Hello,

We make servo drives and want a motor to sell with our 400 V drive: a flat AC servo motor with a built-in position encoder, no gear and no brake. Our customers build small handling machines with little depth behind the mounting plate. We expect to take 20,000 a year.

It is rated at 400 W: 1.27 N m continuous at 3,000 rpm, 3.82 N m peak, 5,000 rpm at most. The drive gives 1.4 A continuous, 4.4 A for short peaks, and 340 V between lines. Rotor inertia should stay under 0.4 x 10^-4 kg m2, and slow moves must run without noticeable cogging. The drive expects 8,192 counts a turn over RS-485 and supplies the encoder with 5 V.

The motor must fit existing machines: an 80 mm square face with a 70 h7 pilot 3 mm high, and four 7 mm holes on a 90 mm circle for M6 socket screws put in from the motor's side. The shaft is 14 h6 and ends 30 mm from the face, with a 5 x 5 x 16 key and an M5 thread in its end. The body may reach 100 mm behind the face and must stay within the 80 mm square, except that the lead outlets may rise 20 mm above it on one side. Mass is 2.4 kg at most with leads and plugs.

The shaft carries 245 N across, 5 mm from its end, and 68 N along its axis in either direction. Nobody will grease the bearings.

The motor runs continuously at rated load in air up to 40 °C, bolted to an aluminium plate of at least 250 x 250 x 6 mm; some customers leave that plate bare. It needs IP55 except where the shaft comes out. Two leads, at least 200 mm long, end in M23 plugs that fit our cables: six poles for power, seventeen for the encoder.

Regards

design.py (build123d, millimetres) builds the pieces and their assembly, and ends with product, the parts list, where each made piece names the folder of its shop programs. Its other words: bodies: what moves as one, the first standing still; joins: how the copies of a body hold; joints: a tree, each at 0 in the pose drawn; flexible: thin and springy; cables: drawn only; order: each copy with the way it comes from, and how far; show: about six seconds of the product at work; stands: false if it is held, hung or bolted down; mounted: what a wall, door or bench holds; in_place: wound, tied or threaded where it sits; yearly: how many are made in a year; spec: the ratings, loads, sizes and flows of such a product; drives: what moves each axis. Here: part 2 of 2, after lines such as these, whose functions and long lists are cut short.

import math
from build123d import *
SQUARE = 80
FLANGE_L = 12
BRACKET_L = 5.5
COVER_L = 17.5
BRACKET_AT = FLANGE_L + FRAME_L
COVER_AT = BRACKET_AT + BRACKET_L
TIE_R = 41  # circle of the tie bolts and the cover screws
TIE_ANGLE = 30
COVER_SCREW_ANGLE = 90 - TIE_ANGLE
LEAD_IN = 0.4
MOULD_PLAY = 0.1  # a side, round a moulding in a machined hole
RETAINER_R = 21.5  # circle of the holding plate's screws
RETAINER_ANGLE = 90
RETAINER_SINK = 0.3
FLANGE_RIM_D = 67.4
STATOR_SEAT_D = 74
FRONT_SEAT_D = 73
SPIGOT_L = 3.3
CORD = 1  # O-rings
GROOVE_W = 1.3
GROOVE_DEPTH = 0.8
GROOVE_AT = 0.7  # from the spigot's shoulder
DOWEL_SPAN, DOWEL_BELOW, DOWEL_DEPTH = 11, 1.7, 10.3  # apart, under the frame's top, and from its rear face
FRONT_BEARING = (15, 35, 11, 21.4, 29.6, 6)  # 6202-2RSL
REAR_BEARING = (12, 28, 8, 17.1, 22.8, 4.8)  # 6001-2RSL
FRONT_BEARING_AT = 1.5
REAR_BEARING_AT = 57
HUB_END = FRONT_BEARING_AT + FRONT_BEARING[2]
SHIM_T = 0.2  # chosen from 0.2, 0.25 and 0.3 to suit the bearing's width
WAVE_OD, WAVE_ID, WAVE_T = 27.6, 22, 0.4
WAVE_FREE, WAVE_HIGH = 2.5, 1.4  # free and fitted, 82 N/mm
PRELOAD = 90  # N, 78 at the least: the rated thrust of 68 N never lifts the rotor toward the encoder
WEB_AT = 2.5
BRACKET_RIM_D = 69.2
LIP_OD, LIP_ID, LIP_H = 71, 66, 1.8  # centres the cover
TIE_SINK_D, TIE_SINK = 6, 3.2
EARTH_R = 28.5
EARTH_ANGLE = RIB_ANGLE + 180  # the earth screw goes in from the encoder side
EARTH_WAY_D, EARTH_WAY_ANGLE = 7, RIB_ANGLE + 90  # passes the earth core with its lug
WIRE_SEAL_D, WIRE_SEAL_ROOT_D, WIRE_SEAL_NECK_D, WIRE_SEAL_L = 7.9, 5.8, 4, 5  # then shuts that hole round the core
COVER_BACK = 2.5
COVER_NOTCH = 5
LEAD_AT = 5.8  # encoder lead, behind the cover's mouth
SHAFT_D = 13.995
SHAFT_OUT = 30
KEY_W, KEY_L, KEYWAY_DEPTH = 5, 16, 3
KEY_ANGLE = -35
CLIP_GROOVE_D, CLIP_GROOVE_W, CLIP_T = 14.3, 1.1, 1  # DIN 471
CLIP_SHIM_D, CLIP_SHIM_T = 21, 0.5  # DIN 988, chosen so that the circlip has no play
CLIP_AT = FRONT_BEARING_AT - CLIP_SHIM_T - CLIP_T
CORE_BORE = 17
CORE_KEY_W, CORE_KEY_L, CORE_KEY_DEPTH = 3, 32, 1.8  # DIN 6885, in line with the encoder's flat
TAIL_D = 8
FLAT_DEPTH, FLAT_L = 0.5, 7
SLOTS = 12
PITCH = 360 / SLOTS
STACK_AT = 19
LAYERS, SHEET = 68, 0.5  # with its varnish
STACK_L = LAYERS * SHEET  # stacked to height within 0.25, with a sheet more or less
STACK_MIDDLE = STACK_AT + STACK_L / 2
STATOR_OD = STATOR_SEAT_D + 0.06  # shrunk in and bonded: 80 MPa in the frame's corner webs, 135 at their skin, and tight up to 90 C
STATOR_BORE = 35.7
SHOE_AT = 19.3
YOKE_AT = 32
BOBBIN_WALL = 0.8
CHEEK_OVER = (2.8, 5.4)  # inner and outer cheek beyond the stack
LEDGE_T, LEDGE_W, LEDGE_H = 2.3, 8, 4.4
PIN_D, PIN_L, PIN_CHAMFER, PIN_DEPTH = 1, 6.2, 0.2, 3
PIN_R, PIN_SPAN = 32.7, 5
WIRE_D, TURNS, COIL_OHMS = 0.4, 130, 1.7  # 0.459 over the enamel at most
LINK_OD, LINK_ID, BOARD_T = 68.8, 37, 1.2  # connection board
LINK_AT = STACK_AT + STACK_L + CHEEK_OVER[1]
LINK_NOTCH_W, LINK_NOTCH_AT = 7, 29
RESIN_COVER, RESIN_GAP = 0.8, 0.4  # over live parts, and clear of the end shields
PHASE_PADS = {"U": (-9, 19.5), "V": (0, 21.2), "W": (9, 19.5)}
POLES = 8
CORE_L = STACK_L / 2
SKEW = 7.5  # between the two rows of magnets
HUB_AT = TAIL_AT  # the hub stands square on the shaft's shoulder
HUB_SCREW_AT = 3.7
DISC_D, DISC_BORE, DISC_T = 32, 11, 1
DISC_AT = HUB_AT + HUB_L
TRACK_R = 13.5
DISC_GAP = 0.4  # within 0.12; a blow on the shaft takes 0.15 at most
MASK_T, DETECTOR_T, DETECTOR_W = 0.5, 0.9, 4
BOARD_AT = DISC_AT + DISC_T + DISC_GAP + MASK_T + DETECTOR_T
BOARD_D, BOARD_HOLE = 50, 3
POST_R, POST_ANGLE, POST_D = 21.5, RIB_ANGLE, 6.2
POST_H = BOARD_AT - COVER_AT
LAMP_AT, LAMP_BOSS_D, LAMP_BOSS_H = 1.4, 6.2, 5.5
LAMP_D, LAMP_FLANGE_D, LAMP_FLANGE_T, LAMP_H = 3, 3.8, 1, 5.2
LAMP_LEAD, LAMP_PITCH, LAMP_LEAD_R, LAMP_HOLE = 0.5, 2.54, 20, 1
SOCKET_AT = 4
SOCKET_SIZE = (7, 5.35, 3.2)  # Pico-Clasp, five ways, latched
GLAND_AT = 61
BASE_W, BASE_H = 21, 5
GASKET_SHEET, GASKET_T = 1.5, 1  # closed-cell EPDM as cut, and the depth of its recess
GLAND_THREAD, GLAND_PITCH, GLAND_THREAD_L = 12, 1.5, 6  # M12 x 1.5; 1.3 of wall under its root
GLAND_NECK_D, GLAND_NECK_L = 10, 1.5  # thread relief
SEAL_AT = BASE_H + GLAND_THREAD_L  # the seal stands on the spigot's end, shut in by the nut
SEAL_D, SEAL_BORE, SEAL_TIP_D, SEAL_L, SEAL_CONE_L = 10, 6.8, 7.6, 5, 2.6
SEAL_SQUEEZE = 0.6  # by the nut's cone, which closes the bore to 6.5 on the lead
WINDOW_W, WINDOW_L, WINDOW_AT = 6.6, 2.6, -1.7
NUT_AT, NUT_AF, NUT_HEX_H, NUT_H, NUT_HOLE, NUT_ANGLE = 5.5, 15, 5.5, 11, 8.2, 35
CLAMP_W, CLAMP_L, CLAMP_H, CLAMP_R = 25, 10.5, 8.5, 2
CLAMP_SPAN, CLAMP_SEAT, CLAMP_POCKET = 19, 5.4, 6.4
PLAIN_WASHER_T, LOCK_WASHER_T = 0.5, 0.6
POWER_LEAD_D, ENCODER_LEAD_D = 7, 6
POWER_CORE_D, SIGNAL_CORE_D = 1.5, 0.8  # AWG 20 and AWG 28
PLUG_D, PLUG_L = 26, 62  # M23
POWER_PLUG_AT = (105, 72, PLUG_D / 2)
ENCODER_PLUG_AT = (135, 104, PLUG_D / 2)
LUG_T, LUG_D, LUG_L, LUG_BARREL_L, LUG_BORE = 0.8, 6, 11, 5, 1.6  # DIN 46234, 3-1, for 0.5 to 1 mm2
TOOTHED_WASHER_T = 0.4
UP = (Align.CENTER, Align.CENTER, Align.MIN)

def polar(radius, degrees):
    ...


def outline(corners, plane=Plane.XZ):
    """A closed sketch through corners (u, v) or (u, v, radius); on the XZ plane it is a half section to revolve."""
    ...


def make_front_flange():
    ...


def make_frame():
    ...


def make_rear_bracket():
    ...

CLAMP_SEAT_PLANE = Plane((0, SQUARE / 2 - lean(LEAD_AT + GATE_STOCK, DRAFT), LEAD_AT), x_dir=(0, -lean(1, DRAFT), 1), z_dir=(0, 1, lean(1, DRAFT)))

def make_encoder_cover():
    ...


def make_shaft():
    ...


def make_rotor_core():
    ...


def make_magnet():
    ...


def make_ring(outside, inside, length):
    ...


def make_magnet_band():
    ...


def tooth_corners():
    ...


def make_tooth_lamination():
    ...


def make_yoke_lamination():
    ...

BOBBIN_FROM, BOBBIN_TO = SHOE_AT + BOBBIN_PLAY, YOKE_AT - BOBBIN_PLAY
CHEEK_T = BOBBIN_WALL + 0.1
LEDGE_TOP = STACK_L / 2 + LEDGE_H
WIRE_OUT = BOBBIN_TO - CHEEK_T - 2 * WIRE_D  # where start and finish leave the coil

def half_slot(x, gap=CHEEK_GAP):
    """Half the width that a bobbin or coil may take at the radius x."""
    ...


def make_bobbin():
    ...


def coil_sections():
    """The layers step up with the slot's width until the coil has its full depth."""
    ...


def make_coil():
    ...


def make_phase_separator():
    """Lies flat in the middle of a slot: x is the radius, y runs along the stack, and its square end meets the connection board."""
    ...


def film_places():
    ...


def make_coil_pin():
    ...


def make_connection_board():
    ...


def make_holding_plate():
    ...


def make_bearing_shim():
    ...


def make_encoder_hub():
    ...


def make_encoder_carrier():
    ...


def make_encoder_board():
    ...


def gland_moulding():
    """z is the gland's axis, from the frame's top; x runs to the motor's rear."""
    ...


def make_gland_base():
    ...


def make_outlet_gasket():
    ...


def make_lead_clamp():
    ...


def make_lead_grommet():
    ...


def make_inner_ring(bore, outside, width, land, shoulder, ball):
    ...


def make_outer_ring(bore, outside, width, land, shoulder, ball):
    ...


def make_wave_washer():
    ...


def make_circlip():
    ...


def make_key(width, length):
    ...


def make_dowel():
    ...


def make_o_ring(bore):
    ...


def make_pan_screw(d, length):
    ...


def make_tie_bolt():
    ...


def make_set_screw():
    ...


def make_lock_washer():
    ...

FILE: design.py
def make_earth_lug():
    barrel = LUG_BORE / 2 + LUG_T
    with BuildPart() as lug:
        with BuildSketch():
            Circle(LUG_D / 2)
            Rectangle(LUG_L - LUG_BARREL_L + 1, 1.5 * barrel, align=(Align.MIN, Align.CENTER))
            Circle(3.2 / 2, mode=Mode.SUBTRACT)
        extrude(amount=LUG_T)
        with BuildSketch(Plane.YZ.offset(LUG_L)):
            with Locations((0, barrel + 0.01)):
                Circle(barrel)
                Circle(LUG_BORE / 2, mode=Mode.SUBTRACT)
        extrude(amount=-LUG_BARREL_L)
    return lug.part


def make_wire_seal():
    bore, neck, root, rib, web = POWER_CORE_D / 2, WIRE_SEAL_NECK_D / 2, WIRE_SEAL_ROOT_D / 2, WIRE_SEAL_D / 2, BRACKET_L - WEB_AT
    with BuildPart() as seal:
        revolve(outline([(bore, 0), (root, 0), (rib, web / 4), (root, web / 2), (rib, 3 * web / 4), (root, web), (neck, web), (neck, WIRE_SEAL_L), (bore, WIRE_SEAL_L)]), Axis.Z)
    return seal.part


def make_toothed_washer():
    with BuildPart() as washer:  # DIN 6798 A 3.2, pressed flat
        add(make_ring(6, 3.2, TOOTHED_WASHER_T))
        with PolarLocations(3, 9):
            Box(1.4, 0.3, TOOTHED_WASHER_T, align=UP, mode=Mode.SUBTRACT)
    return washer.part


def pole_room():
    """What a wound bobbin with its pins takes up."""
    with BuildPart() as room:
        loft(coil_sections(), ruled=True)
        for start, end, at, over in ((SHOE_AT, BOBBIN_FROM + CHEEK_T, BOBBIN_FROM, CHEEK_OVER[0]), (BOBBIN_TO - CHEEK_T, YOKE_AT, BOBBIN_TO - BOBBIN_WALL, CHEEK_OVER[1])):
            with Locations(((start + end) / 2, 0)):
                Box(end - start, 2 * half_slot(at), STACK_L + 2 * over)
        with Locations((BOBBIN_TO, 0, STACK_L / 2)):
            Box(LEDGE_T, LEDGE_W, CHEEK_OVER[1], align=(Align.MIN, Align.CENTER, Align.MIN))
        with Locations((PIN_R, 0, LEDGE_TOP - PIN_DEPTH)), GridLocations(0, PIN_SPAN, 1, 2):
            Cylinder(PIN_D / 2, PIN_L, align=UP)
        with Locations((WIRE_OUT - WIRE_D, 0, LEDGE_TOP - WIRE_D)), GridLocations(0, PIN_SPAN, 1, 2):
            Box(4 * WIRE_D, 2 * WIRE_D, 3 * WIRE_D, align=(Align.MIN, Align.CENTER, Align.MIN))
    return room.part


def make_potting():
    """Cast round a mandrel in the frame. It insulates the winding, leads its heat out, and locks teeth and yoke to the frame."""
    bore, front_seat, seat = STATOR_BORE / 2, FRONT_SEAT_D / 2, STATOR_SEAT_D / 2
    inner_end, outer_end = (STACK_AT - over - RESIN_COVER for over in CHEEK_OVER)
    front, rear = FLANGE_L + SPIGOT_L + RESIN_GAP, BRACKET_AT - SPIGOT_L - RESIN_GAP
    board, pins = LINK_AT + BOARD_T + RESIN_COVER, STACK_MIDDLE + LEDGE_TOP - PIN_DEPTH + PIN_L + RESIN_COVER
    front_rim, rear_rim, ridge = FLANGE_RIM_D / 2 - 0.1, BRACKET_RIM_D / 2 - 0.1, PIN_R - PIN_D / 2 - RESIN_COVER
    pole, film, base = pole_room(), make_phase_separator(), gland_moulding()
    with BuildPart() as resin:
        revolve(outline([(bore, inner_end), (RETAINER_R, inner_end), (BOBBIN_TO - CHEEK_T, outer_end), (front_rim - 0.1, outer_end), (front_rim, front), (front_seat, front), (front_seat, STACK_AT),
                         (seat, STACK_AT), (seat, rear), (rear_rim, rear), (rear_rim - 0.1, pins), (ridge, pins), (ridge - 0.1, board), (bore, board)]), Axis.Z)
        with BuildSketch(Plane.XY.offset(STACK_AT)):
            Circle(STATOR_OD / 2)
            RegularPolygon(YOKE_AT, SLOTS, major_radius=False, mode=Mode.SUBTRACT)
            Polygon(*tooth_corners(), align=None)
        extrude(amount=STACK_L, mode=Mode.SUBTRACT)
        with Locations((0, 0, STACK_MIDDLE)), PolarLocations(0, SLOTS, PITCH / 2):
            add(pole, mode=Mode.SUBTRACT)
        with Locations(*film_places()):
            add(film, mode=Mode.SUBTRACT)
        with Locations((0, 0, LINK_AT)):
            add(make_ring(LINK_OD, LINK_ID, BOARD_T), mode=Mode.SUBTRACT)
        with Locations(Plane((0, SQUARE / 2, GLAND_AT), x_dir=(0, 0, 1), z_dir=(0, 1, 0))):
            add(base, mode=Mode.SUBTRACT)
        with BuildSketch(Plane.XY.offset(LINK_AT - RESIN_COVER)):
            with Locations((0, LINK_NOTCH_AT)):
                Rectangle(WINDOW_W, SQUARE / 4, align=(Align.CENTER, Align.MIN))
        extrude(amount=BRACKET_L, mode=Mode.SUBTRACT)
        with Locations((0, LINK_OD / 2 + 0.2, LINK_AT + BOARD_T + 0.1)):
            Box(WINDOW_W + 2 * POWER_CORE_D + 0.6, LINK_OD / 2 - LINK_NOTCH_AT + 2, BRACKET_L, align=(Align.CENTER, Align.MAX, Align.MIN), mode=Mode.SUBTRACT)
        with Locations((0, 0, LINK_AT)), Locations(*PHASE_PADS.values()):
            Cylinder(POWER_CORE_D / 2 + 0.2, BRACKET_L, align=UP, mode=Mode.SUBTRACT)
    return resin.part


def make_gland_nut():
    flat, thread, room, lip = NUT_AF / 2, GLAND_THREAD / 2, SEAL_D / 2 + MOULD_PLAY, SEAL_TIP_D / 2 - MOULD_PLAY
    roof = SEAL_AT + SEAL_L - SEAL_SQUEEZE - NUT_AT
    corner = flat / math.cos(math.radians(30))
    with BuildPart() as nut:
        with BuildSketch():
            RegularPolygon(corner, 6)
        extrude(amount=NUT_HEX_H)
        revolve(outline([(0, 0), (flat, 0), (corner, 0.5), (corner, NUT_HEX_H - 0.5), (flat, NUT_HEX_H), (0, NUT_HEX_H)]), Axis.Z, mode=Mode.INTERSECT)
        revolve(outline([(0, NUT_HEX_H), (flat - 0.1, NUT_HEX_H), (flat - 0.1, NUT_H, 2.6), (0, NUT_H)]), Axis.Z)
        # Thread, then the room and the cone that close round the seal
        revolve(outline([(0, 0), (thread + LEAD_IN, 0), (thread, LEAD_IN), (thread, GLAND_THREAD_L), (room, GLAND_THREAD_L), (room, roof - SEAL_CONE_L), (lip, roof),
                         (lip, NUT_H - LEAD_IN), (NUT_HOLE / 2, NUT_H), (0, NUT_H)]), Axis.Z, mode=Mode.SUBTRACT)
    return nut.part


def make_gland_seal():
    bore = SEAL_BORE / 2
    with BuildPart() as seal:
        revolve(outline([(bore, 0), (SEAL_D / 2, 0), (SEAL_D / 2, SEAL_L - SEAL_CONE_L), (SEAL_TIP_D / 2, SEAL_L), (bore, SEAL_L)]), Axis.Z)
    return seal.part


def make_lamp():
    """A 3 mm diode on z = 0; its leads are bent out and up to the board."""
    run, rise = LAMP_LEAD_R - TRACK_R, POST_H - LAMP_AT + BOARD_T + 0.8
    h = LAMP_LEAD / 2
    with BuildPart() as lamp:
        revolve(outline([(0, 0), (LAMP_FLANGE_D / 2, 0), (LAMP_FLANGE_D / 2, LAMP_FLANGE_T), (LAMP_D / 2, LAMP_FLANGE_T), (LAMP_D / 2, LAMP_H, LAMP_D / 2 - 0.1), (0, LAMP_H)]), Axis.Z)
        for x in (-LAMP_PITCH / 2, LAMP_PITCH / 2):
            extrude(outline([(-h, 0), (-h, -3 * h), (run + h, -3 * h), (run + h, rise), (run - h, rise), (run - h, -h), (h, -h), (h, 0)], Plane.YZ.offset(x)), amount=h, both=True)
    return lamp.part


def make_tile(side, thickness):
    with BuildPart() as tile:
        Box(side, side, thickness, align=UP)
    return tile.part


def make_encoder_socket():
    wide, deep, high = SOCKET_SIZE
    with BuildPart() as socket:
        Box(wide, deep, high, align=UP)
        with Locations((0, deep / 2, high / 2)):
            Box(wide - 1.4, 2 * (deep - 1.25), high - 1, mode=Mode.SUBTRACT)
    return socket.part


def make_encoder_plug():
    wide, deep, high = SOCKET_SIZE
    with BuildPart() as plug:
        with Locations((0, deep / 2, high / 2)):
            Box(wide - 1.4, deep - 1.25, high - 1, align=(Align.CENTER, Align.MAX, Align.CENTER))
            Box(wide, 2, high - 0.2, align=(Align.CENTER, Align.MIN, Align.CENTER))
    return plug.part


def make_round_plug(lead, pins, pin_d):
    """M23 cable plug with pin contacts and a key; the lead enters at z = 0."""
    r, mouth = PLUG_D / 2, 12
    with BuildPart() as plug:
        revolve(outline([(lead / 2, 0), (r - 5, 0), (r - 3, 3), (r - 3, 16), (r - 0.5, 17), (r - 0.5, 34), (r, 34.5), (r, PLUG_L - mouth), (23 / 2, PLUG_L - mouth), (23 / 2, PLUG_L - 0.6),
                         (23 / 2 - 0.6, PLUG_L), (r - 3, PLUG_L), (r - 3, PLUG_L - mouth), (0, PLUG_L - mouth), (0, 14), (lead / 2, 14)]), Axis.Z)
        with BuildSketch(Plane.XY.offset(6)):
            RegularPolygon(r - 2, 6, major_radius=False)
        extrude(amount=8)
        Cylinder(lead / 2, 14, align=UP, mode=Mode.SUBTRACT)
        with Locations((0, 0, PLUG_L - mouth)):
            for radius, count in pins:
                with PolarLocations(radius, count):
                    Cylinder(pin_d / 2, mouth - 3, align=UP)
            with Locations((0, r - 3)):
                Box(2, 2, mouth - 1, align=UP)
    return plug.part


# ---- Places in the product: the motor lies on the floor with its shaft toward -x

MOTOR = Location(Plane((0, 0, SQUARE / 2), x_dir=(0, 1, 0), z_dir=(1, 0, 0)))
GLAND = Location((GLAND_AT, 0, SQUARE))
CLAMP = MOTOR * Pos(0, 0, COVER_AT) * Location(CLAMP_SEAT_PLANE)
FLIP = Rot(180, 0, 0)


def on_axis(z, angle=0, radius=0):
    return MOTOR * Rot(0, 0, angle) * Pos(radius, 0, z)


def on_rotor(z, angle=0, radius=0):
    return on_axis(z, KEY_ANGLE + angle, radius)


EARTH = on_axis(COVER_AT, EARTH_ANGLE, EARTH_R) * Rot(0, 0, -100)
ROW_ANGLES = (-SKEW / 2, SKEW / 2)

if __name__ == "__main__":
    tooth_lamination, yoke_lamination, bobbin, coil, coil_pin = make_tooth_lamination(), make_yoke_lamination(), make_bobbin(), make_coil(), make_coil_pin()
    rotor_core, magnet, tie_bolt, lock_washer = make_rotor_core(), make_magnet(), make_tie_bolt(), make_lock_washer()
    plate_screw, cover_screw, board_screw, clamp_screw = make_pan_screw(2.5, 14), make_pan_screw(3, 20), make_pan_screw(2.5, 16), make_pan_screw(2.5, 10)
    separator, dowel, plain_washer = make_phase_separator(), make_dowel(), make_ring(6, 2.7, PLAIN_WASHER_T)
    teeth = [on_axis(STACK_MIDDLE, PITCH * (k + 0.5)) for k in range(SLOTS)]
    clamp_seats = [CLAMP * Pos(0, side * CLAMP_SPAN / 2, CLAMP_SEAT) for side in (-1, 1)]
    assembly = Compound(children=[
        on_axis(0) * make_front_flange(),  # Front flange-1
        on_axis(FLANGE_L) * make_frame(),  # Frame-1
        on_axis(BRACKET_AT) * make_rear_bracket(),  # Rear bracket-1
        on_axis(COVER_AT) * make_encoder_cover(),  # Encoder cover-1
        *[on_axis(COVER_AT - TIE_SINK, TIE_ANGLE + 90 * k, TIE_R) * tie_bolt for k in range(4)],  # Tie bolt
        *[on_axis(COVER_AT + COVER_L - COVER_NOTCH, COVER_SCREW_ANGLE + 90 * k, TIE_R) * cover_screw for k in range(4)],  # Cover screw
        on_axis(FLANGE_L + GROOVE_AT + GROOVE_W / 2) * make_o_ring(FRONT_SEAT_D - 2 * CORD),  # Front O-ring-1
        on_axis(BRACKET_AT - GROOVE_AT - GROOVE_W / 2) * make_o_ring(STATOR_SEAT_D - 2 * CORD),  # Rear O-ring-1
        on_axis(COVER_AT + GROOVE_DEPTH / 2) * make_o_ring(LIP_OD),  # Cover O-ring-1
        *[on_axis(STACK_AT + k * SHEET) * tooth_lamination for k in range(LAYERS)],  # Tooth lamination
        *[on_axis(STACK_AT + k * SHEET) * yoke_lamination for k in range(LAYERS)],  # Yoke lamination
        *[place * bobbin for place in teeth],  # Bobbin
        *[place * coil for place in teeth],  # Coil
        *[place * Pos(PIN_R, side * PIN_SPAN / 2, LEDGE_TOP - PIN_DEPTH) * coil_pin for place in teeth for side in (-1, 1)],  # Coil pin
        *[MOTOR * place * separator for place in film_places()],  # Phase separator
        on_axis(LINK_AT) * make_connection_board(),  # Connection board-1
        on_axis(0) * make_potting(),  # Potting-1
        on_rotor(0) * make_shaft(),  # Shaft-1
        on_rotor(KEY_L / 2 - SHAFT_OUT, 0, SHAFT_D / 2 - KEYWAY_DEPTH) * Rot(0, 90, 0) * make_key(KEY_W, KEY_L),  # Key-1
        on_rotor(STACK_MIDDLE, 0, CORE_BORE / 2 - CORE_KEY_DEPTH) * Rot(0, 90, 0) * make_key(CORE_KEY_W, CORE_KEY_L),  # Core key-1
        on_rotor(STACK_AT, ROW_ANGLES[0]) * rotor_core,  # Rotor core-1
        on_rotor(STACK_AT + STACK_L, ROW_ANGLES[1]) * FLIP * rotor_core,  # Rotor core-2
        *[on_rotor(STACK_AT + row * CORE_L, ROW_ANGLES[row] + 360 / POLES * k) * magnet for row in range(2) for k in range(POLES)],  # Magnet
        on_rotor(STACK_AT) * make_magnet_band(),  # Magnet band-1
        on_rotor(FRONT_BEARING_AT) * make_inner_ring(*FRONT_BEARING),  # Front bearing inner-1
        on_axis(FRONT_BEARING_AT) * make_outer_ring(*FRONT_BEARING),  # Front bearing outer-1
        on_rotor(REAR_BEARING_AT) * make_inner_ring(*REAR_BEARING),  # Rear bearing inner-1
        on_axis(REAR_BEARING_AT) * make_outer_ring(*REAR_BEARING),  # Rear bearing outer-1
        on_rotor(CLIP_AT + CLIP_T) * make_ring(CLIP_SHIM_D, FRONT_BEARING[0] + 0.06, CLIP_SHIM_T),  # Circlip shim-1
        on_rotor(CLIP_AT, 180) * make_circlip(),  # Circlip-1
        on_axis(FRONT_BEARING_AT - SHIM_T) * make_bearing_shim(),  # Bearing shim-1
        on_axis(HUB_END) * make_holding_plate(),  # Holding plate-1
        *[on_axis(RETAINER_SINK, RETAINER_ANGLE + 120 * k, RETAINER_R) * FLIP * plate_screw for k in range(3)],  # Plate screw
        on_axis(REAR_BEARING_AT + REAR_BEARING[2]) * make_wave_washer(),  # Wave washer-1
        on_axis(BRACKET_AT + WEB_AT, EARTH_WAY_ANGLE, EARTH_R) * make_wire_seal(),  # Earth wire seal-1
        EARTH * make_toothed_washer(),  # Toothed washer-1
        EARTH * Pos(0, 0, TOOTHED_WASHER_T) * make_earth_lug(),  # Earth lug-1
        EARTH * Pos(0, 0, TOOTHED_WASHER_T + LUG_T) * make_pan_screw(3, 6),  # Earth screw-1
        on_rotor(HUB_AT) * make_encoder_hub(),  # Encoder hub-1
        on_rotor(HUB_AT + HUB_SCREW_AT, 0, TAIL_D / 2 - FLAT_DEPTH + 4) * Rot(0, 90, 0) * make_set_screw(),  # Set screw-1
        on_rotor(DISC_AT) * make_ring(DISC_D, DISC_BORE, DISC_T),  # Code disc-1
        on_axis(COVER_AT) * make_encoder_carrier(),  # Encoder carrier-1
        on_axis(COVER_AT + LAMP_AT) * Pos(0, TRACK_R) * make_lamp(),  # Infrared diode-1
        on_axis(DISC_AT + DISC_T + DISC_GAP) * Pos(0, TRACK_R) * make_tile(DETECTOR_W, MASK_T),  # Encoder mask-1
        on_axis(BOARD_AT - DETECTOR_T) * Pos(0, TRACK_R) * make_tile(DETECTOR_W, DETECTOR_T),  # Detector-1
        on_axis(BOARD_AT) * make_encoder_board(),  # Encoder board-1
        *[on_axis(BOARD_AT + BOARD_T, POST_ANGLE + 120 * k, POST_R) * board_screw for k in range(3)],  # Board screw
        on_axis(BOARD_AT + BOARD_T) * Pos(0, SOCKET_AT) * make_encoder_socket(),  # Board socket-1
        on_axis(BOARD_AT + BOARD_T) * Pos(0, SOCKET_AT) * make_encoder_plug(),  # Board plug-1
        GLAND * make_gland_base(),  # Gland base-1
        GLAND * make_outlet_gasket(),  # Outlet gasket-1
        *[on_axis(BRACKET_AT - DOWEL_DEPTH) * Pos(side * DOWEL_SPAN / 2, SQUARE / 2 - DOWEL_BELOW) * dowel for side in (-1, 1)],  # Outlet pin
        GLAND * Pos(0, 0, SEAL_AT) * make_gland_seal(),  # Gland seal-1
        GLAND * Pos(0, 0, NUT_AT) * Rot(0, 0, NUT_ANGLE) * make_gland_nut(),  # Gland nut-1
        CLAMP * make_lead_clamp(),  # Lead clamp-1
        CLAMP * make_lead_grommet(),  # Lead grommet-1
        *[seat * plain_washer for seat in clamp_seats],  # Plain washer
        *[seat * Pos(0, 0, PLAIN_WASHER_T) * lock_washer for seat in clamp_seats],  # Lock washer
        *[seat * Pos(0, 0, PLAIN_WASHER_T + LOCK_WASHER_T) * clamp_screw for seat in clamp_seats],  # Clamp screw
        Location(POWER_PLUG_AT, (0, -90, 0)) * make_round_plug(POWER_LEAD_D, [(6, 6)], 2),  # Power plug-1
        Location(ENCODER_PLUG_AT, (0, -90, 0)) * make_round_plug(ENCODER_LEAD_D, [(7, 12), (3.2, 5)], 1),  # Encoder plug-1
    ])


def copies(name, count):
    return [f"{name}-{k + 1}" for k in range(count)]


def put(names, way, travel):
    return {"put": names if isinstance(names, list) else [names], "from": list(way), "travel": travel}


def outward(angle):
    """The direction away from the motor's axis at that angle."""
    return (0, *polar(1, angle))


def lead(d, finish, points):
    """A cable through points (x, y, z), or (x, y, z, direction) where its direction is fixed."""
    way = lambda k: [b - a for a, b in zip(points[max(k - 1, 0)][:3], points[min(k + 1, len(points) - 1)][:3])]
    return {"d": d, "finish": finish, "through": [["housing", list(p[:3]), list(Vector(*(p[3] if len(p) > 3 else way(k))).normalized())] for k, p in enumerate(points)]}


FRONT, REAR, ABOVE, BELOW = (-1, 0, 0), (1, 0, 0), (0, 0, 1), (0, 0, -1)
AXIS_Z = SQUARE / 2
TEETH, YOKES, MAGNETS = copies("Tooth lamination", LAYERS), copies("Yoke lamination", LAYERS), copies("Magnet", 2 * POLES)
FILMS, PINS = copies("Phase separator", SLOTS), copies("Outlet pin", 2)
CORE_X, LINK_TOP = GLAND_AT + WINDOW_AT, LINK_AT + BOARD_T
SHEATH_END = SQUARE + SEAL_AT - 3  # of the power lead, under the seal
ARCH = 3 * POWER_CORE_D  # bend radius of the power cores
LUG_MOUTH = EARTH * Pos(LUG_L - 1, 0, TOOTHED_WASHER_T + LUG_T + LUG_BORE / 2)
PLUG_X, PLUG_Z = BOARD_AT + BOARD_T + SOCKET_SIZE[2] / 2, AXIS_Z + SOCKET_AT + SOCKET_SIZE[1] / 2 + 2
LOOP_X, LOOP_R = COVER_AT + COVER_L - COVER_BACK - 1.2, 12  # the signal cores' service loop
LEAD_X = COVER_AT + LEAD_AT


def from_sheath(place):
    """A power core's way from the end of the sheath down through the window."""
    y = (place - 1.5) * (POWER_CORE_D + 0.1)
    return [(GLAND_AT - 1, y, SHEATH_END, BELOW), (CORE_X, y, SQUARE + GASKET_T, BELOW), (CORE_X, y, AXIS_Z + LINK_OD / 2 + 1, BELOW)]


def power_core(finish, place, y, z):
    """On in an arch into its pad on the connection board."""
    down = from_sheath(place)
    way = Vector(0, y - down[-1][1], z - (LINK_OD / 2 - 4)).normalized()
    crest = Vector(LINK_TOP + ARCH, y, AXIS_Z + z) - way * ARCH
    return lead(POWER_CORE_D, finish, [*down, (*crest, tuple(way)), (LINK_TOP, y, AXIS_Z + z, FRONT)])


def earth_core():
    """On through the rear bracket, and round the encoder's carrier into its lug."""
    at = lambda x, angle, radius=EARTH_R: tuple(on_axis(x, angle, radius).position)
    return lead(POWER_CORE_D, "#9cc02a plastic", [*from_sheath(0), (*at(LINK_TOP + 2.2, EARTH_WAY_ANGLE - 23, EARTH_R + 2.5), (0.6, -0.5, -0.6)),
                                                  *[(*at(BRACKET_AT + WEB_AT + x, EARTH_WAY_ANGLE), REAR) for x in (0, WIRE_SEAL_L)],
                                                  (*at(COVER_AT + 8, EARTH_WAY_ANGLE + 15), outward(EARTH_WAY_ANGLE + 105)), (*LUG_MOUTH.position, tuple(-Plane(LUG_MOUTH).x_dir))])


def signal_core(finish, place):
    """From the end of the jacket, over the board's edge, once round the socket, and into its way in the plug."""
    y = place - 2
    r, turn = LOOP_R + y, LOOP_R / 2 + y
    loop = [(r, 10, BELOW), (r, 2, BELOW), (0, 2 - r, (0, -1, 0)), (-r, 2, ABOVE), (-r, 11, ABOVE), (-LOOP_R / 2, 11 + turn, (0, 1, 0))]
    return lead(SIGNAL_CORE_D, finish, [(LEAD_X, 0.9 * y, SQUARE - 4, BELOW), (LOOP_X, 1 + y, AXIS_Z + BOARD_D / 2, (0, 0.4, -1)), *[(LOOP_X, u, AXIS_Z + v, way) for u, v, way in loop],
                                        (PLUG_X, y, PLUG_Z, BELOW)])


product = {
    "name": "AC servo motor, 400 W, flat, 80 mm flange",
    "yearly": 20000,
    "pieces": {
        "Front flange": {"folder": "front_flange", "material": "aluminium A380", "finish": "aluminium"},
        "Frame": {"folder": "frame", "material": "aluminium 6063-T6", "finish": "black paint", "inside": "aluminium"},
        "Rear bracket": {"folder": "rear_bracket", "material": "aluminium A380", "finish": "black paint"},
        "Encoder cover": {"folder": "encoder_cover", "material": "aluminium A380", "finish": "black paint"},
        "Shaft": {"folder": "shaft", "material": "steel C45", "finish": "bright steel"},
        "Rotor core": {"folder": "rotor_core", "material": "sintered steel", "finish": "steel"},
        "Tooth lamination": {"folder": "tooth_lamination", "material": "electrical steel M400-50A", "finish": "steel"},
        "Yoke lamination": {"folder": "yoke_lamination", "material": "electrical steel M400-50A", "finish": "steel"},
        "Bobbin": {"folder": "bobbin", "material": "PBT-GF30 V0", "finish": "#e8e2cf plastic"},
        "Coil pin": {"folder": "coil_pin", "material": "brass C260", "finish": "tinned"},
        "Phase separator": {"folder": "phase_separator", "material": "PET", "finish": "white plastic"},
        "Connection board": {"folder": "connection_board", "material": "FR4", "finish": "green plastic"},
        "Holding plate": {"folder": "holding_plate", "material": "steel DC01", "finish": "zinc steel"},
        "Bearing shim": {"folder": "bearing_shim", "material": "stainless steel 304", "finish": "stainless steel"},
        "Encoder hub": {"folder": "encoder_hub", "material": "aluminium 6061-T6", "finish": "aluminium"},
        "Encoder carrier": {"folder": "encoder_carrier", "material": "PBT-GF30", "finish": "black plastic"},
        "Encoder board": {"folder": "encoder_board", "material": "FR4", "finish": "green plastic"},
        "Gland base": {"folder": "gland_base", "material": "PA6-GF30 V0", "finish": "black plastic",
                       "threads": [{"male": True, "d": GLAND_THREAD, "pitch": GLAND_PITCH, "from": [0, 0, BASE_H + GLAND_THREAD_L], "to": [0, 0, BASE_H + GLAND_NECK_L]}]},
        "Outlet gasket": {"folder": "outlet_gasket", "material": "foam", "finish": "black rubber"},
        "Lead clamp": {"folder": "lead_clamp", "material": "PA6-GF30", "finish": "black plastic"},
        "Lead grommet": {"folder": "lead_grommet", "material": "rubber NBR", "finish": "black rubber"},
        "Coil": {"bought": f"enamelled copper winding wire {WIRE_D} mm, grade 2, for inverter duty, {TURNS} turns, {COIL_OHMS} ohm", "material": "copper", "finish": "copper", "grams": 14.3},
        "Potting": {"bought": "epoxy potting resin, mineral filled, class F, cast under vacuum", "material": "epoxy", "finish": "dark grey plastic", "grams": 49.5},
        "Magnet": {"bought": "arc magnet NdFeB N45SH, 3.5 x 10.5 x 17, nickel plated", "material": "NdFeB", "finish": "nickel", "grams": 3.85},
        "Magnet band": {"bought": "aramid yarn 440 dtex in epoxy, one layer", "material": "aramid", "finish": "#c9a93a plastic", "grams": 0.8},
        "Front bearing inner": {"bought": "ball bearing 6202-2RSL, 15 x 35 x 11, sealed, low-friction lips, greased for life with polyurea grease for 150 C", "material": "bearing steel 100Cr6", "finish": "bright steel", "grams": 13},
        "Front bearing outer": {"bought": "ball bearing 6202-2RSL, 15 x 35 x 11, sealed, low-friction lips, greased for life with polyurea grease for 150 C", "material": "bearing steel 100Cr6", "finish": "bright steel", "grams": 32},
        "Rear bearing inner": {"bought": "ball bearing 6001-2RSL, 12 x 28 x 8, sealed, low-friction lips, greased for life with polyurea grease for 150 C", "material": "bearing steel 100Cr6", "finish": "bright steel", "grams": 6},
        "Rear bearing outer": {"bought": "ball bearing 6001-2RSL, 12 x 28 x 8, sealed, low-friction lips, greased for life with polyurea grease for 150 C", "material": "bearing steel 100Cr6", "finish": "bright steel", "grams": 16},
        "Wave washer": {"bought": f"wave spring washer for bearing 6001, {WAVE_OD} x {WAVE_ID} x {WAVE_T}, {WAVE_FREE} free, {PRELOAD} N at {WAVE_HIGH}", "material": "spring steel", "finish": "bright steel", "grams": 0.69, "flexible": True},
        "Circlip": {"bought": "shaft circlip DIN 471 15 x 1, groove 14.3 x 1.1", "material": "spring steel", "finish": "blackened spring steel", "grams": 0.72},
        "Key": {"bought": "parallel key DIN6885 A 5 x 5 x 16, steel C45", "material": "steel C45", "finish": "bright steel", "grams": 2.93},
        "Core key": {"bought": "parallel key DIN6885 A 3 x 3 x 32, steel C45", "material": "steel C45", "finish": "bright steel", "grams": 2.2},
        "Circlip shim": {"bought": "shim ring 15 x 21 x 0.5, steel, DIN 988", "material": "steel strip, cold rolled", "finish": "steel", "grams": 0.666},
        "Outlet pin": {"bought": "ISO2338 1.5x10"},
        "Tie bolt": {"bought": "ISO4762 M3x65"},
        "Cover screw": {"bought": "ISO7045 M3x20"},
        "Plate screw": {"bought": "ISO7045 M2.5x14", "finish": "blackened steel"},
        "Board screw": {"bought": "ISO7045 M2.5x16"},
        "Clamp screw": {"bought": "ISO7045 M2.5x10"},
        "Earth screw": {"bought": "ISO7045 M3x6"},
        "Set screw": {"bought": "ISO4026 M3x4"},
        "Plain washer": {"bought": "ISO7089 M2.5"},
        "Lock washer": {"bought": "spring lock washer DIN 127 B for M2.5", "material": "spring steel", "finish": "zinc steel", "grams": 0.07},
        "Earth lug": {"bought": "crimp ring terminal DIN 46234 3-1, 0.5 to 1 mm2", "material": "copper, tinned", "finish": "tinned", "grams": 0.5},
        "Earth wire seal": {"bought": "single wire seal, silicone, for a 7 mm hole and a 1.5 mm core", "material": "silicone", "finish": "#b5482f rubber", "grams": 0.15},
        "Toothed washer": {"bought": "serrated lock washer DIN 6798 A 3.2", "material": "spring steel", "finish": "zinc steel", "grams": 0.06},
        "Front O-ring": {"bought": "ORING 71x1", "material": "rubber NBR"},
        "Rear O-ring": {"bought": "ORING 72x1", "material": "rubber NBR"},
        "Cover O-ring": {"bought": "ORING 71x1", "material": "rubber NBR"},
        "Code disc": {"bought": "encoder code disc, chrome on glass, 32 x 11 x 1, 2048 lines with index and 8-pole commutation tracks", "material": "glass", "finish": "clear", "grams": 1.8},
        "Encoder mask": {"bought": "encoder reticle, chrome on glass, 4 x 4 x 0.5, 2048 lines", "material": "glass", "finish": "clear", "grams": 0.02},
        "Detector": {"bought": "photodiode array for encoders, A B Z U V W outputs, 3.3 V, 125 C, optical QFN16", "material": "epoxy", "finish": "black plastic", "grams": 0.05},
        "Infrared diode": {"bought": "infrared point-source LED 850 nm with collimating lens, 3 mm, 20 mA, 125 C, formed leads", "material": "epoxy", "finish": "clear", "grams": 0.15},
        "Board socket": {"bought": "Molex Pico-Clasp 5-way connector, side entry, latched, 1 A, 105 C", "material": "PA6", "finish": "#e8e2cf plastic", "grams": 0.1},
        "Board plug": {"bought": "Molex Pico-Clasp 5-way connector, side entry, latched, 1 A, 105 C", "material": "PA6", "finish": "white plastic", "grams": 0.05},
        "Gland nut": {"bought": "cable gland cap nut M12 x 1.5 with cone, nylon", "material": "PA6", "finish": "black plastic", "grams": 1.4,
                      "threads": [{"male": False, "d": GLAND_THREAD, "pitch": GLAND_PITCH, "from": [0, 0, 0], "to": [0, 0, GLAND_THREAD_L]}]},
        "Gland seal": {"bought": "cable gland sealing insert 10 x 6.8 x 5, coned", "material": "rubber NBR", "finish": "black rubber", "grams": 0.2},
        "Power plug": {"bought": "M23 circular power plug, 6 poles, 630 V 20 A", "material": "zinc", "finish": "nickel", "grams": 80},
        "Encoder plug": {"bought": "M23 circular signal plug, 17 poles, shielded", "material": "zinc", "finish": "nickel", "grams": 70},
    },

    "bodies": {
        "housing": ["Front flange-1"],
        "rotor": ["Shaft-1", "Key-1", "Core key-1", *copies("Rotor core", 2), *MAGNETS, "Magnet band-1", "Front bearing inner-1", "Rear bearing inner-1", "Circlip shim-1", "Circlip-1",
                  "Encoder hub-1", "Set screw-1", "Code disc-1"],
    },
    "joins": [
        # Every screw is set with a sealing thread locker, and the plate screws have sealant under their heads; neither is listed here
        # The sheet's bonding varnish makes each stack one block; the frame is shrunk on the yoke, which is wetted with epoxy
        *[[a, b, "glue"] for stack in (TEETH, YOKES) for a, b in zip(stack, stack[1:])],
        *[[yoke, "Frame-1", "press"] for yoke in YOKES],
        # The resin bonds what it is cast round; it holds each stack by its end faces
        *[["Potting-1", name, "glue"] for name in ("Frame-1", "Gland base-1", "Connection board-1", TEETH[0], TEETH[-1], YOKES[0], YOKES[-1], *copies("Bobbin", SLOTS), *copies("Coil", SLOTS), *FILMS)],
        # The pins carry the gland base; retaining compound seals their holes, and the rear bracket shuts them in
        *[[pin, "Frame-1", "glue"] for pin in PINS],
        *[[f"Coil-{k + 1}", f"Bobbin-{k + 1}", "linked"] for k in range(SLOTS)],
        *[[f"Coil pin-{k + 1}", f"Bobbin-{k // 2 + 1}", "overmould"] for k in range(2 * SLOTS)],
        *[[f"Coil pin-{k + 1}", f"Coil-{k // 2 + 1}", "solder"] for k in range(2 * SLOTS)],
        *[[pin, "Connection board-1", "solder"] for pin in copies("Coil pin", 2 * SLOTS)],
        *[[core, "Shaft-1", "press"] for core in copies("Rotor core", 2)],
        *[[name, f"Rotor core-{k // POLES + 1}", "glue"] for k, name in enumerate(MAGNETS)],
        *[["Magnet band-1", name, "glue"] for name in MAGNETS],
        ["Front bearing inner-1", "Shaft-1", "press"],
        ["Rear bearing inner-1", "Shaft-1", "press"],
        ["Circlip-1", "Shaft-1", "snap"],
        ["Earth wire seal-1", "Rear bracket-1", "press"],
        ["Key-1", "Shaft-1", "press"],
        ["Core key-1", "Shaft-1", "press"],
        ["Code disc-1", "Encoder hub-1", "glue"],
        ["Encoder mask-1", "Detector-1", "glue"],
        ["Detector-1", "Encoder board-1", "solder"],
        ["Board socket-1", "Encoder board-1", "solder"],
        ["Infrared diode-1", "Encoder carrier-1", "glue"],
        ["Infrared diode-1", "Encoder board-1", "solder"],
    ],
    "joints": [{"name": "shaft", "type": "hinge", "on": "housing", "moves": "rotor", "at": [0, 0, AXIS_Z], "axis": [1, 0, 0]}],
    # 0.96 N m/A when hot: 1.34 N m at 1.4 A and, with the teeth saturating, 3.9 N m at 4.4 A; 3,000 rpm rated, 5,000 at most, at 340 V
    # It loses 68 W at rated load; on a 250 x 250 x 6 plate in air of 40 C the frame and encoder reach about 85 C and the winding 105 C
    "drives": [{"joint": "shaft", "by": ["Coil-1", "Magnet-1"], "rated": 1.27, "peak": 3.82, "speed": 30000, "brake": False}],
    # Power: U, V, W from the separate drive, 400 V class, 1.4 A rated and 4.4 A peak, on 0.5 mm2 cores in 600 V ETFE, from the power plug through the pale lead
    #   to the connection board, which joins four coils in series in each phase and the phases in star. Earth, 0.5 mm2 too, goes to its own screw on the rear bracket's turned face.
    #   The pale lead is a round cable with a filled sheath under a varnished glass braid, so the gland's seal has something to close on.
    # Encoder: 5 V, 0.1 A from the drive, 0 V, an RS-485 pair and the shield, from the encoder plug through the black lead to the board's socket.
    #   The board makes 3.3 V for detector, counter and line driver, and feeds the infrared diode with 16 mA. Its chips are 125 C grades, and the counter reports its own heat.
    # There is no brake, fan or sensor in the winding. Fuses, overload protection, the stop button and its contactor belong to the drive.
    "cables": [
        lead(POWER_LEAD_D, "#eeebd2 plastic", [(GLAND_AT, 0, SHEATH_END, ABOVE), (GLAND_AT, 0, SQUARE + NUT_AT + NUT_H, ABOVE), (78, 8, 116), (100, 20, 119), (128, 38, 115), (154, 60, 101),
                                               (165, 78, 78), (161, 86, 52), (140, 76, 20), (*POWER_PLUG_AT, FRONT)]),
        lead(ENCODER_LEAD_D, "black rubber", [(LEAD_X, 0, SQUARE - 4, ABOVE), (LEAD_X, 0, SQUARE + CLAMP_H + 2, ABOVE), (90, 6, 113.5), (111, 16, 119), (143, 36, 120), (170, 66, 108),
                                              (176, 88, 89), (175, 100, 64), (166, 104, 26), (*ENCODER_PLUG_AT, FRONT)]),
        *[power_core(finish, place + 1, *PHASE_PADS[phase]) for place, (phase, finish) in enumerate((("U", "red plastic"), ("V", "white plastic"), ("W", "blue plastic")))],
        earth_core(),
        *[signal_core(finish, place) for place, finish in enumerate(("red plastic", "black plastic", "#7fb2e0 plastic", "white plastic", "grey plastic"))],
    ],
    "order": [
        {"group": "yoke", "steps": [put(name, REAR, 5) for name in YOKES]},
        # A bobbin is not pushed onto its pins but moulded round them
        *[{"group": f"pole {k + 1}", "steps": [{"put": [f"Coil pin-{2 * k + 1}", f"Coil pin-{2 * k + 2}"]}, put(f"Bobbin-{k + 1}", FRONT, 10),
                                               {"put": [f"Coil-{k + 1}"], "in_place": "wound"}]} for k in range(SLOTS)],
        {"group": "gland", "steps": [{"put": ["Gland base-1"]}, put("Outlet gasket-1", BELOW, 10)]},
        {"group": "stator", "steps": [
            *[put(name, REAR, 5) for name in TEETH],
            *[put(f"@pole {k + 1}", outward(PITCH * (k + 0.5)), 20) for k in range(SLOTS)],
            *[put(name, outward(PITCH * k), 20) for k, name in enumerate(FILMS)],
            # The yoke goes on hot, from a fixture that keeps its seats in line with the teeth
            put("@yoke", FRONT, 45),
            put("Connection board-1", REAR, 10),
            put("Frame-1", FRONT, 55),
            put("@gland", ABOVE, 10),
            put(PINS, REAR, 15),
            {"put": ["Potting-1"], "in_place": "poured"}]},
        {"group": "rotor", "steps": [
            {"put": ["Shaft-1"]},
            put("Core key-1", outward(KEY_ANGLE), 10),
            put("Rotor core-1", REAR, 65),
            put("Rotor core-2", REAR, 50),
            *[put(name, outward(KEY_ANGLE + ROW_ANGLES[k // POLES] + 360 / POLES * k), 10) for k, name in enumerate(MAGNETS)],
            {"put": ["Magnet band-1"], "in_place": "wound"},
            put(["Rear bearing inner-1", "Rear bearing outer-1"], REAR, 25),
            put("Holding plate-1", FRONT, 50),
            put(["Front bearing inner-1", "Front bearing outer-1"], FRONT, 45),
            put("Circlip shim-1", FRONT, 35),
            put("Circlip-1", FRONT, 35)]},
        {"group": "bracket", "steps": [{"put": ["Rear bracket-1"]}, put("Rear O-ring-1", FRONT, 12), put("Wave washer-1", FRONT, 15)]},
        {"group": "carrier", "steps": [{"put": ["Encoder carrier-1"]}, put("Infrared diode-1", FRONT, 18)]},
        # On a mandrel like the shaft's tail, under a microscope, the tracks are centred within 0.005 and the index is turned to the set screw before the glue is cured
        {"group": "disc", "steps": [{"put": ["Encoder hub-1"]}, put("Code disc-1", REAR, 5)]},
        # The mask is set true to the board's peg holes in the same way
        {"group": "board", "steps": [{"put": ["Encoder board-1"]}, put("Detector-1", FRONT, 5), put("Encoder mask-1", FRONT, 5), put("Board socket-1", REAR, 5)]},
        {"put": ["Front flange-1"]},
        put("Front O-ring-1", REAR, 8),
        put("Bearing shim-1", REAR, 18),
        put("@rotor", REAR, 50),
        put(copies("Plate screw", 3), FRONT, 20),
        put("@stator", REAR, 70),
        # The earth core stands up with lug and seal, and is drawn through its hole as the bracket comes down; the seal is then pushed back into the hole
        put("@bracket", REAR, 25),
        put(copies("Tie bolt", 4), REAR, 70),
        put("Earth wire seal-1", REAR, 8),
        put("Toothed washer-1", REAR, 12),
        put("Earth lug-1", REAR, 12),
        put("Earth screw-1", REAR, 15),
        put("@carrier", REAR, 15),
        # Key, flat and index tie the disc to the poles; what error is left is measured against the back EMF at the last test, and stored in the counter
        put("@disc", REAR, 15),
        put("Set screw-1", outward(KEY_ANGLE), 40),
        put("@board", REAR, 10),
        put(copies("Board screw", 3), REAR, 20),
        # The encoder lead comes finished, with clamp and grommet on it; its plug is passed through the cover's slot and latched, and the slack lies behind the board
        put("Board plug-1", ABOVE, 8),
        put("Cover O-ring-1", REAR, 15),
        put("Encoder cover-1", REAR, 20),
        put(copies("Cover screw", 4), REAR, 25),
        put("Lead grommet-1", ABOVE, 12),
        put("Lead clamp-1", ABOVE, 15),
        # Both washers are captive on their screw
        put(copies("Plain washer", 2), tuple(Plane(CLAMP).z_dir), 10),
        put(copies("Lock washer", 2), tuple(Plane(CLAMP).z_dir), 10),
        put(copies("Clamp screw", 2), tuple(Plane(CLAMP).z_dir), 18),
        put("Gland seal-1", ABOVE, 12),
        put("Gland nut-1", ABOVE, 15),
        put("Key-1", outward(KEY_ANGLE), 10),
        put(["Power plug-1", "Encoder plug-1"], ABOVE, 30),
    ],
    "show": [{"move": {"shaft": 90}, "seconds": 0.6}, {"move": {"shaft": 180}, "seconds": 0.6}, {"move": {"shaft": 270}, "seconds": 0.6},
             {"move": {"shaft": -90}, "seconds": 1.2}, {"move": {"shaft": 1440}, "seconds": 3, "steady": True}],
    "stands": False,
    "mounted": ["Front flange-1"],
    "spec": {"grams": 2100, "volts": 400, "watts": 400, "ip": 55, "mates": [["Front flange-1", "PCD 90"]],
             "loads": [{"on": "Shaft-1", "newtons": 245, "way": [0, 0, -1], "at": [5 - SHAFT_OUT, 0, AXIS_Z]}, {"on": "Shaft-1", "newtons": 68, "way": [1, 0, 0], "at": [-SHAFT_OUT, 0, AXIS_Z]},
                       {"joint": "shaft", "newton_metres": 3.82}]},
}
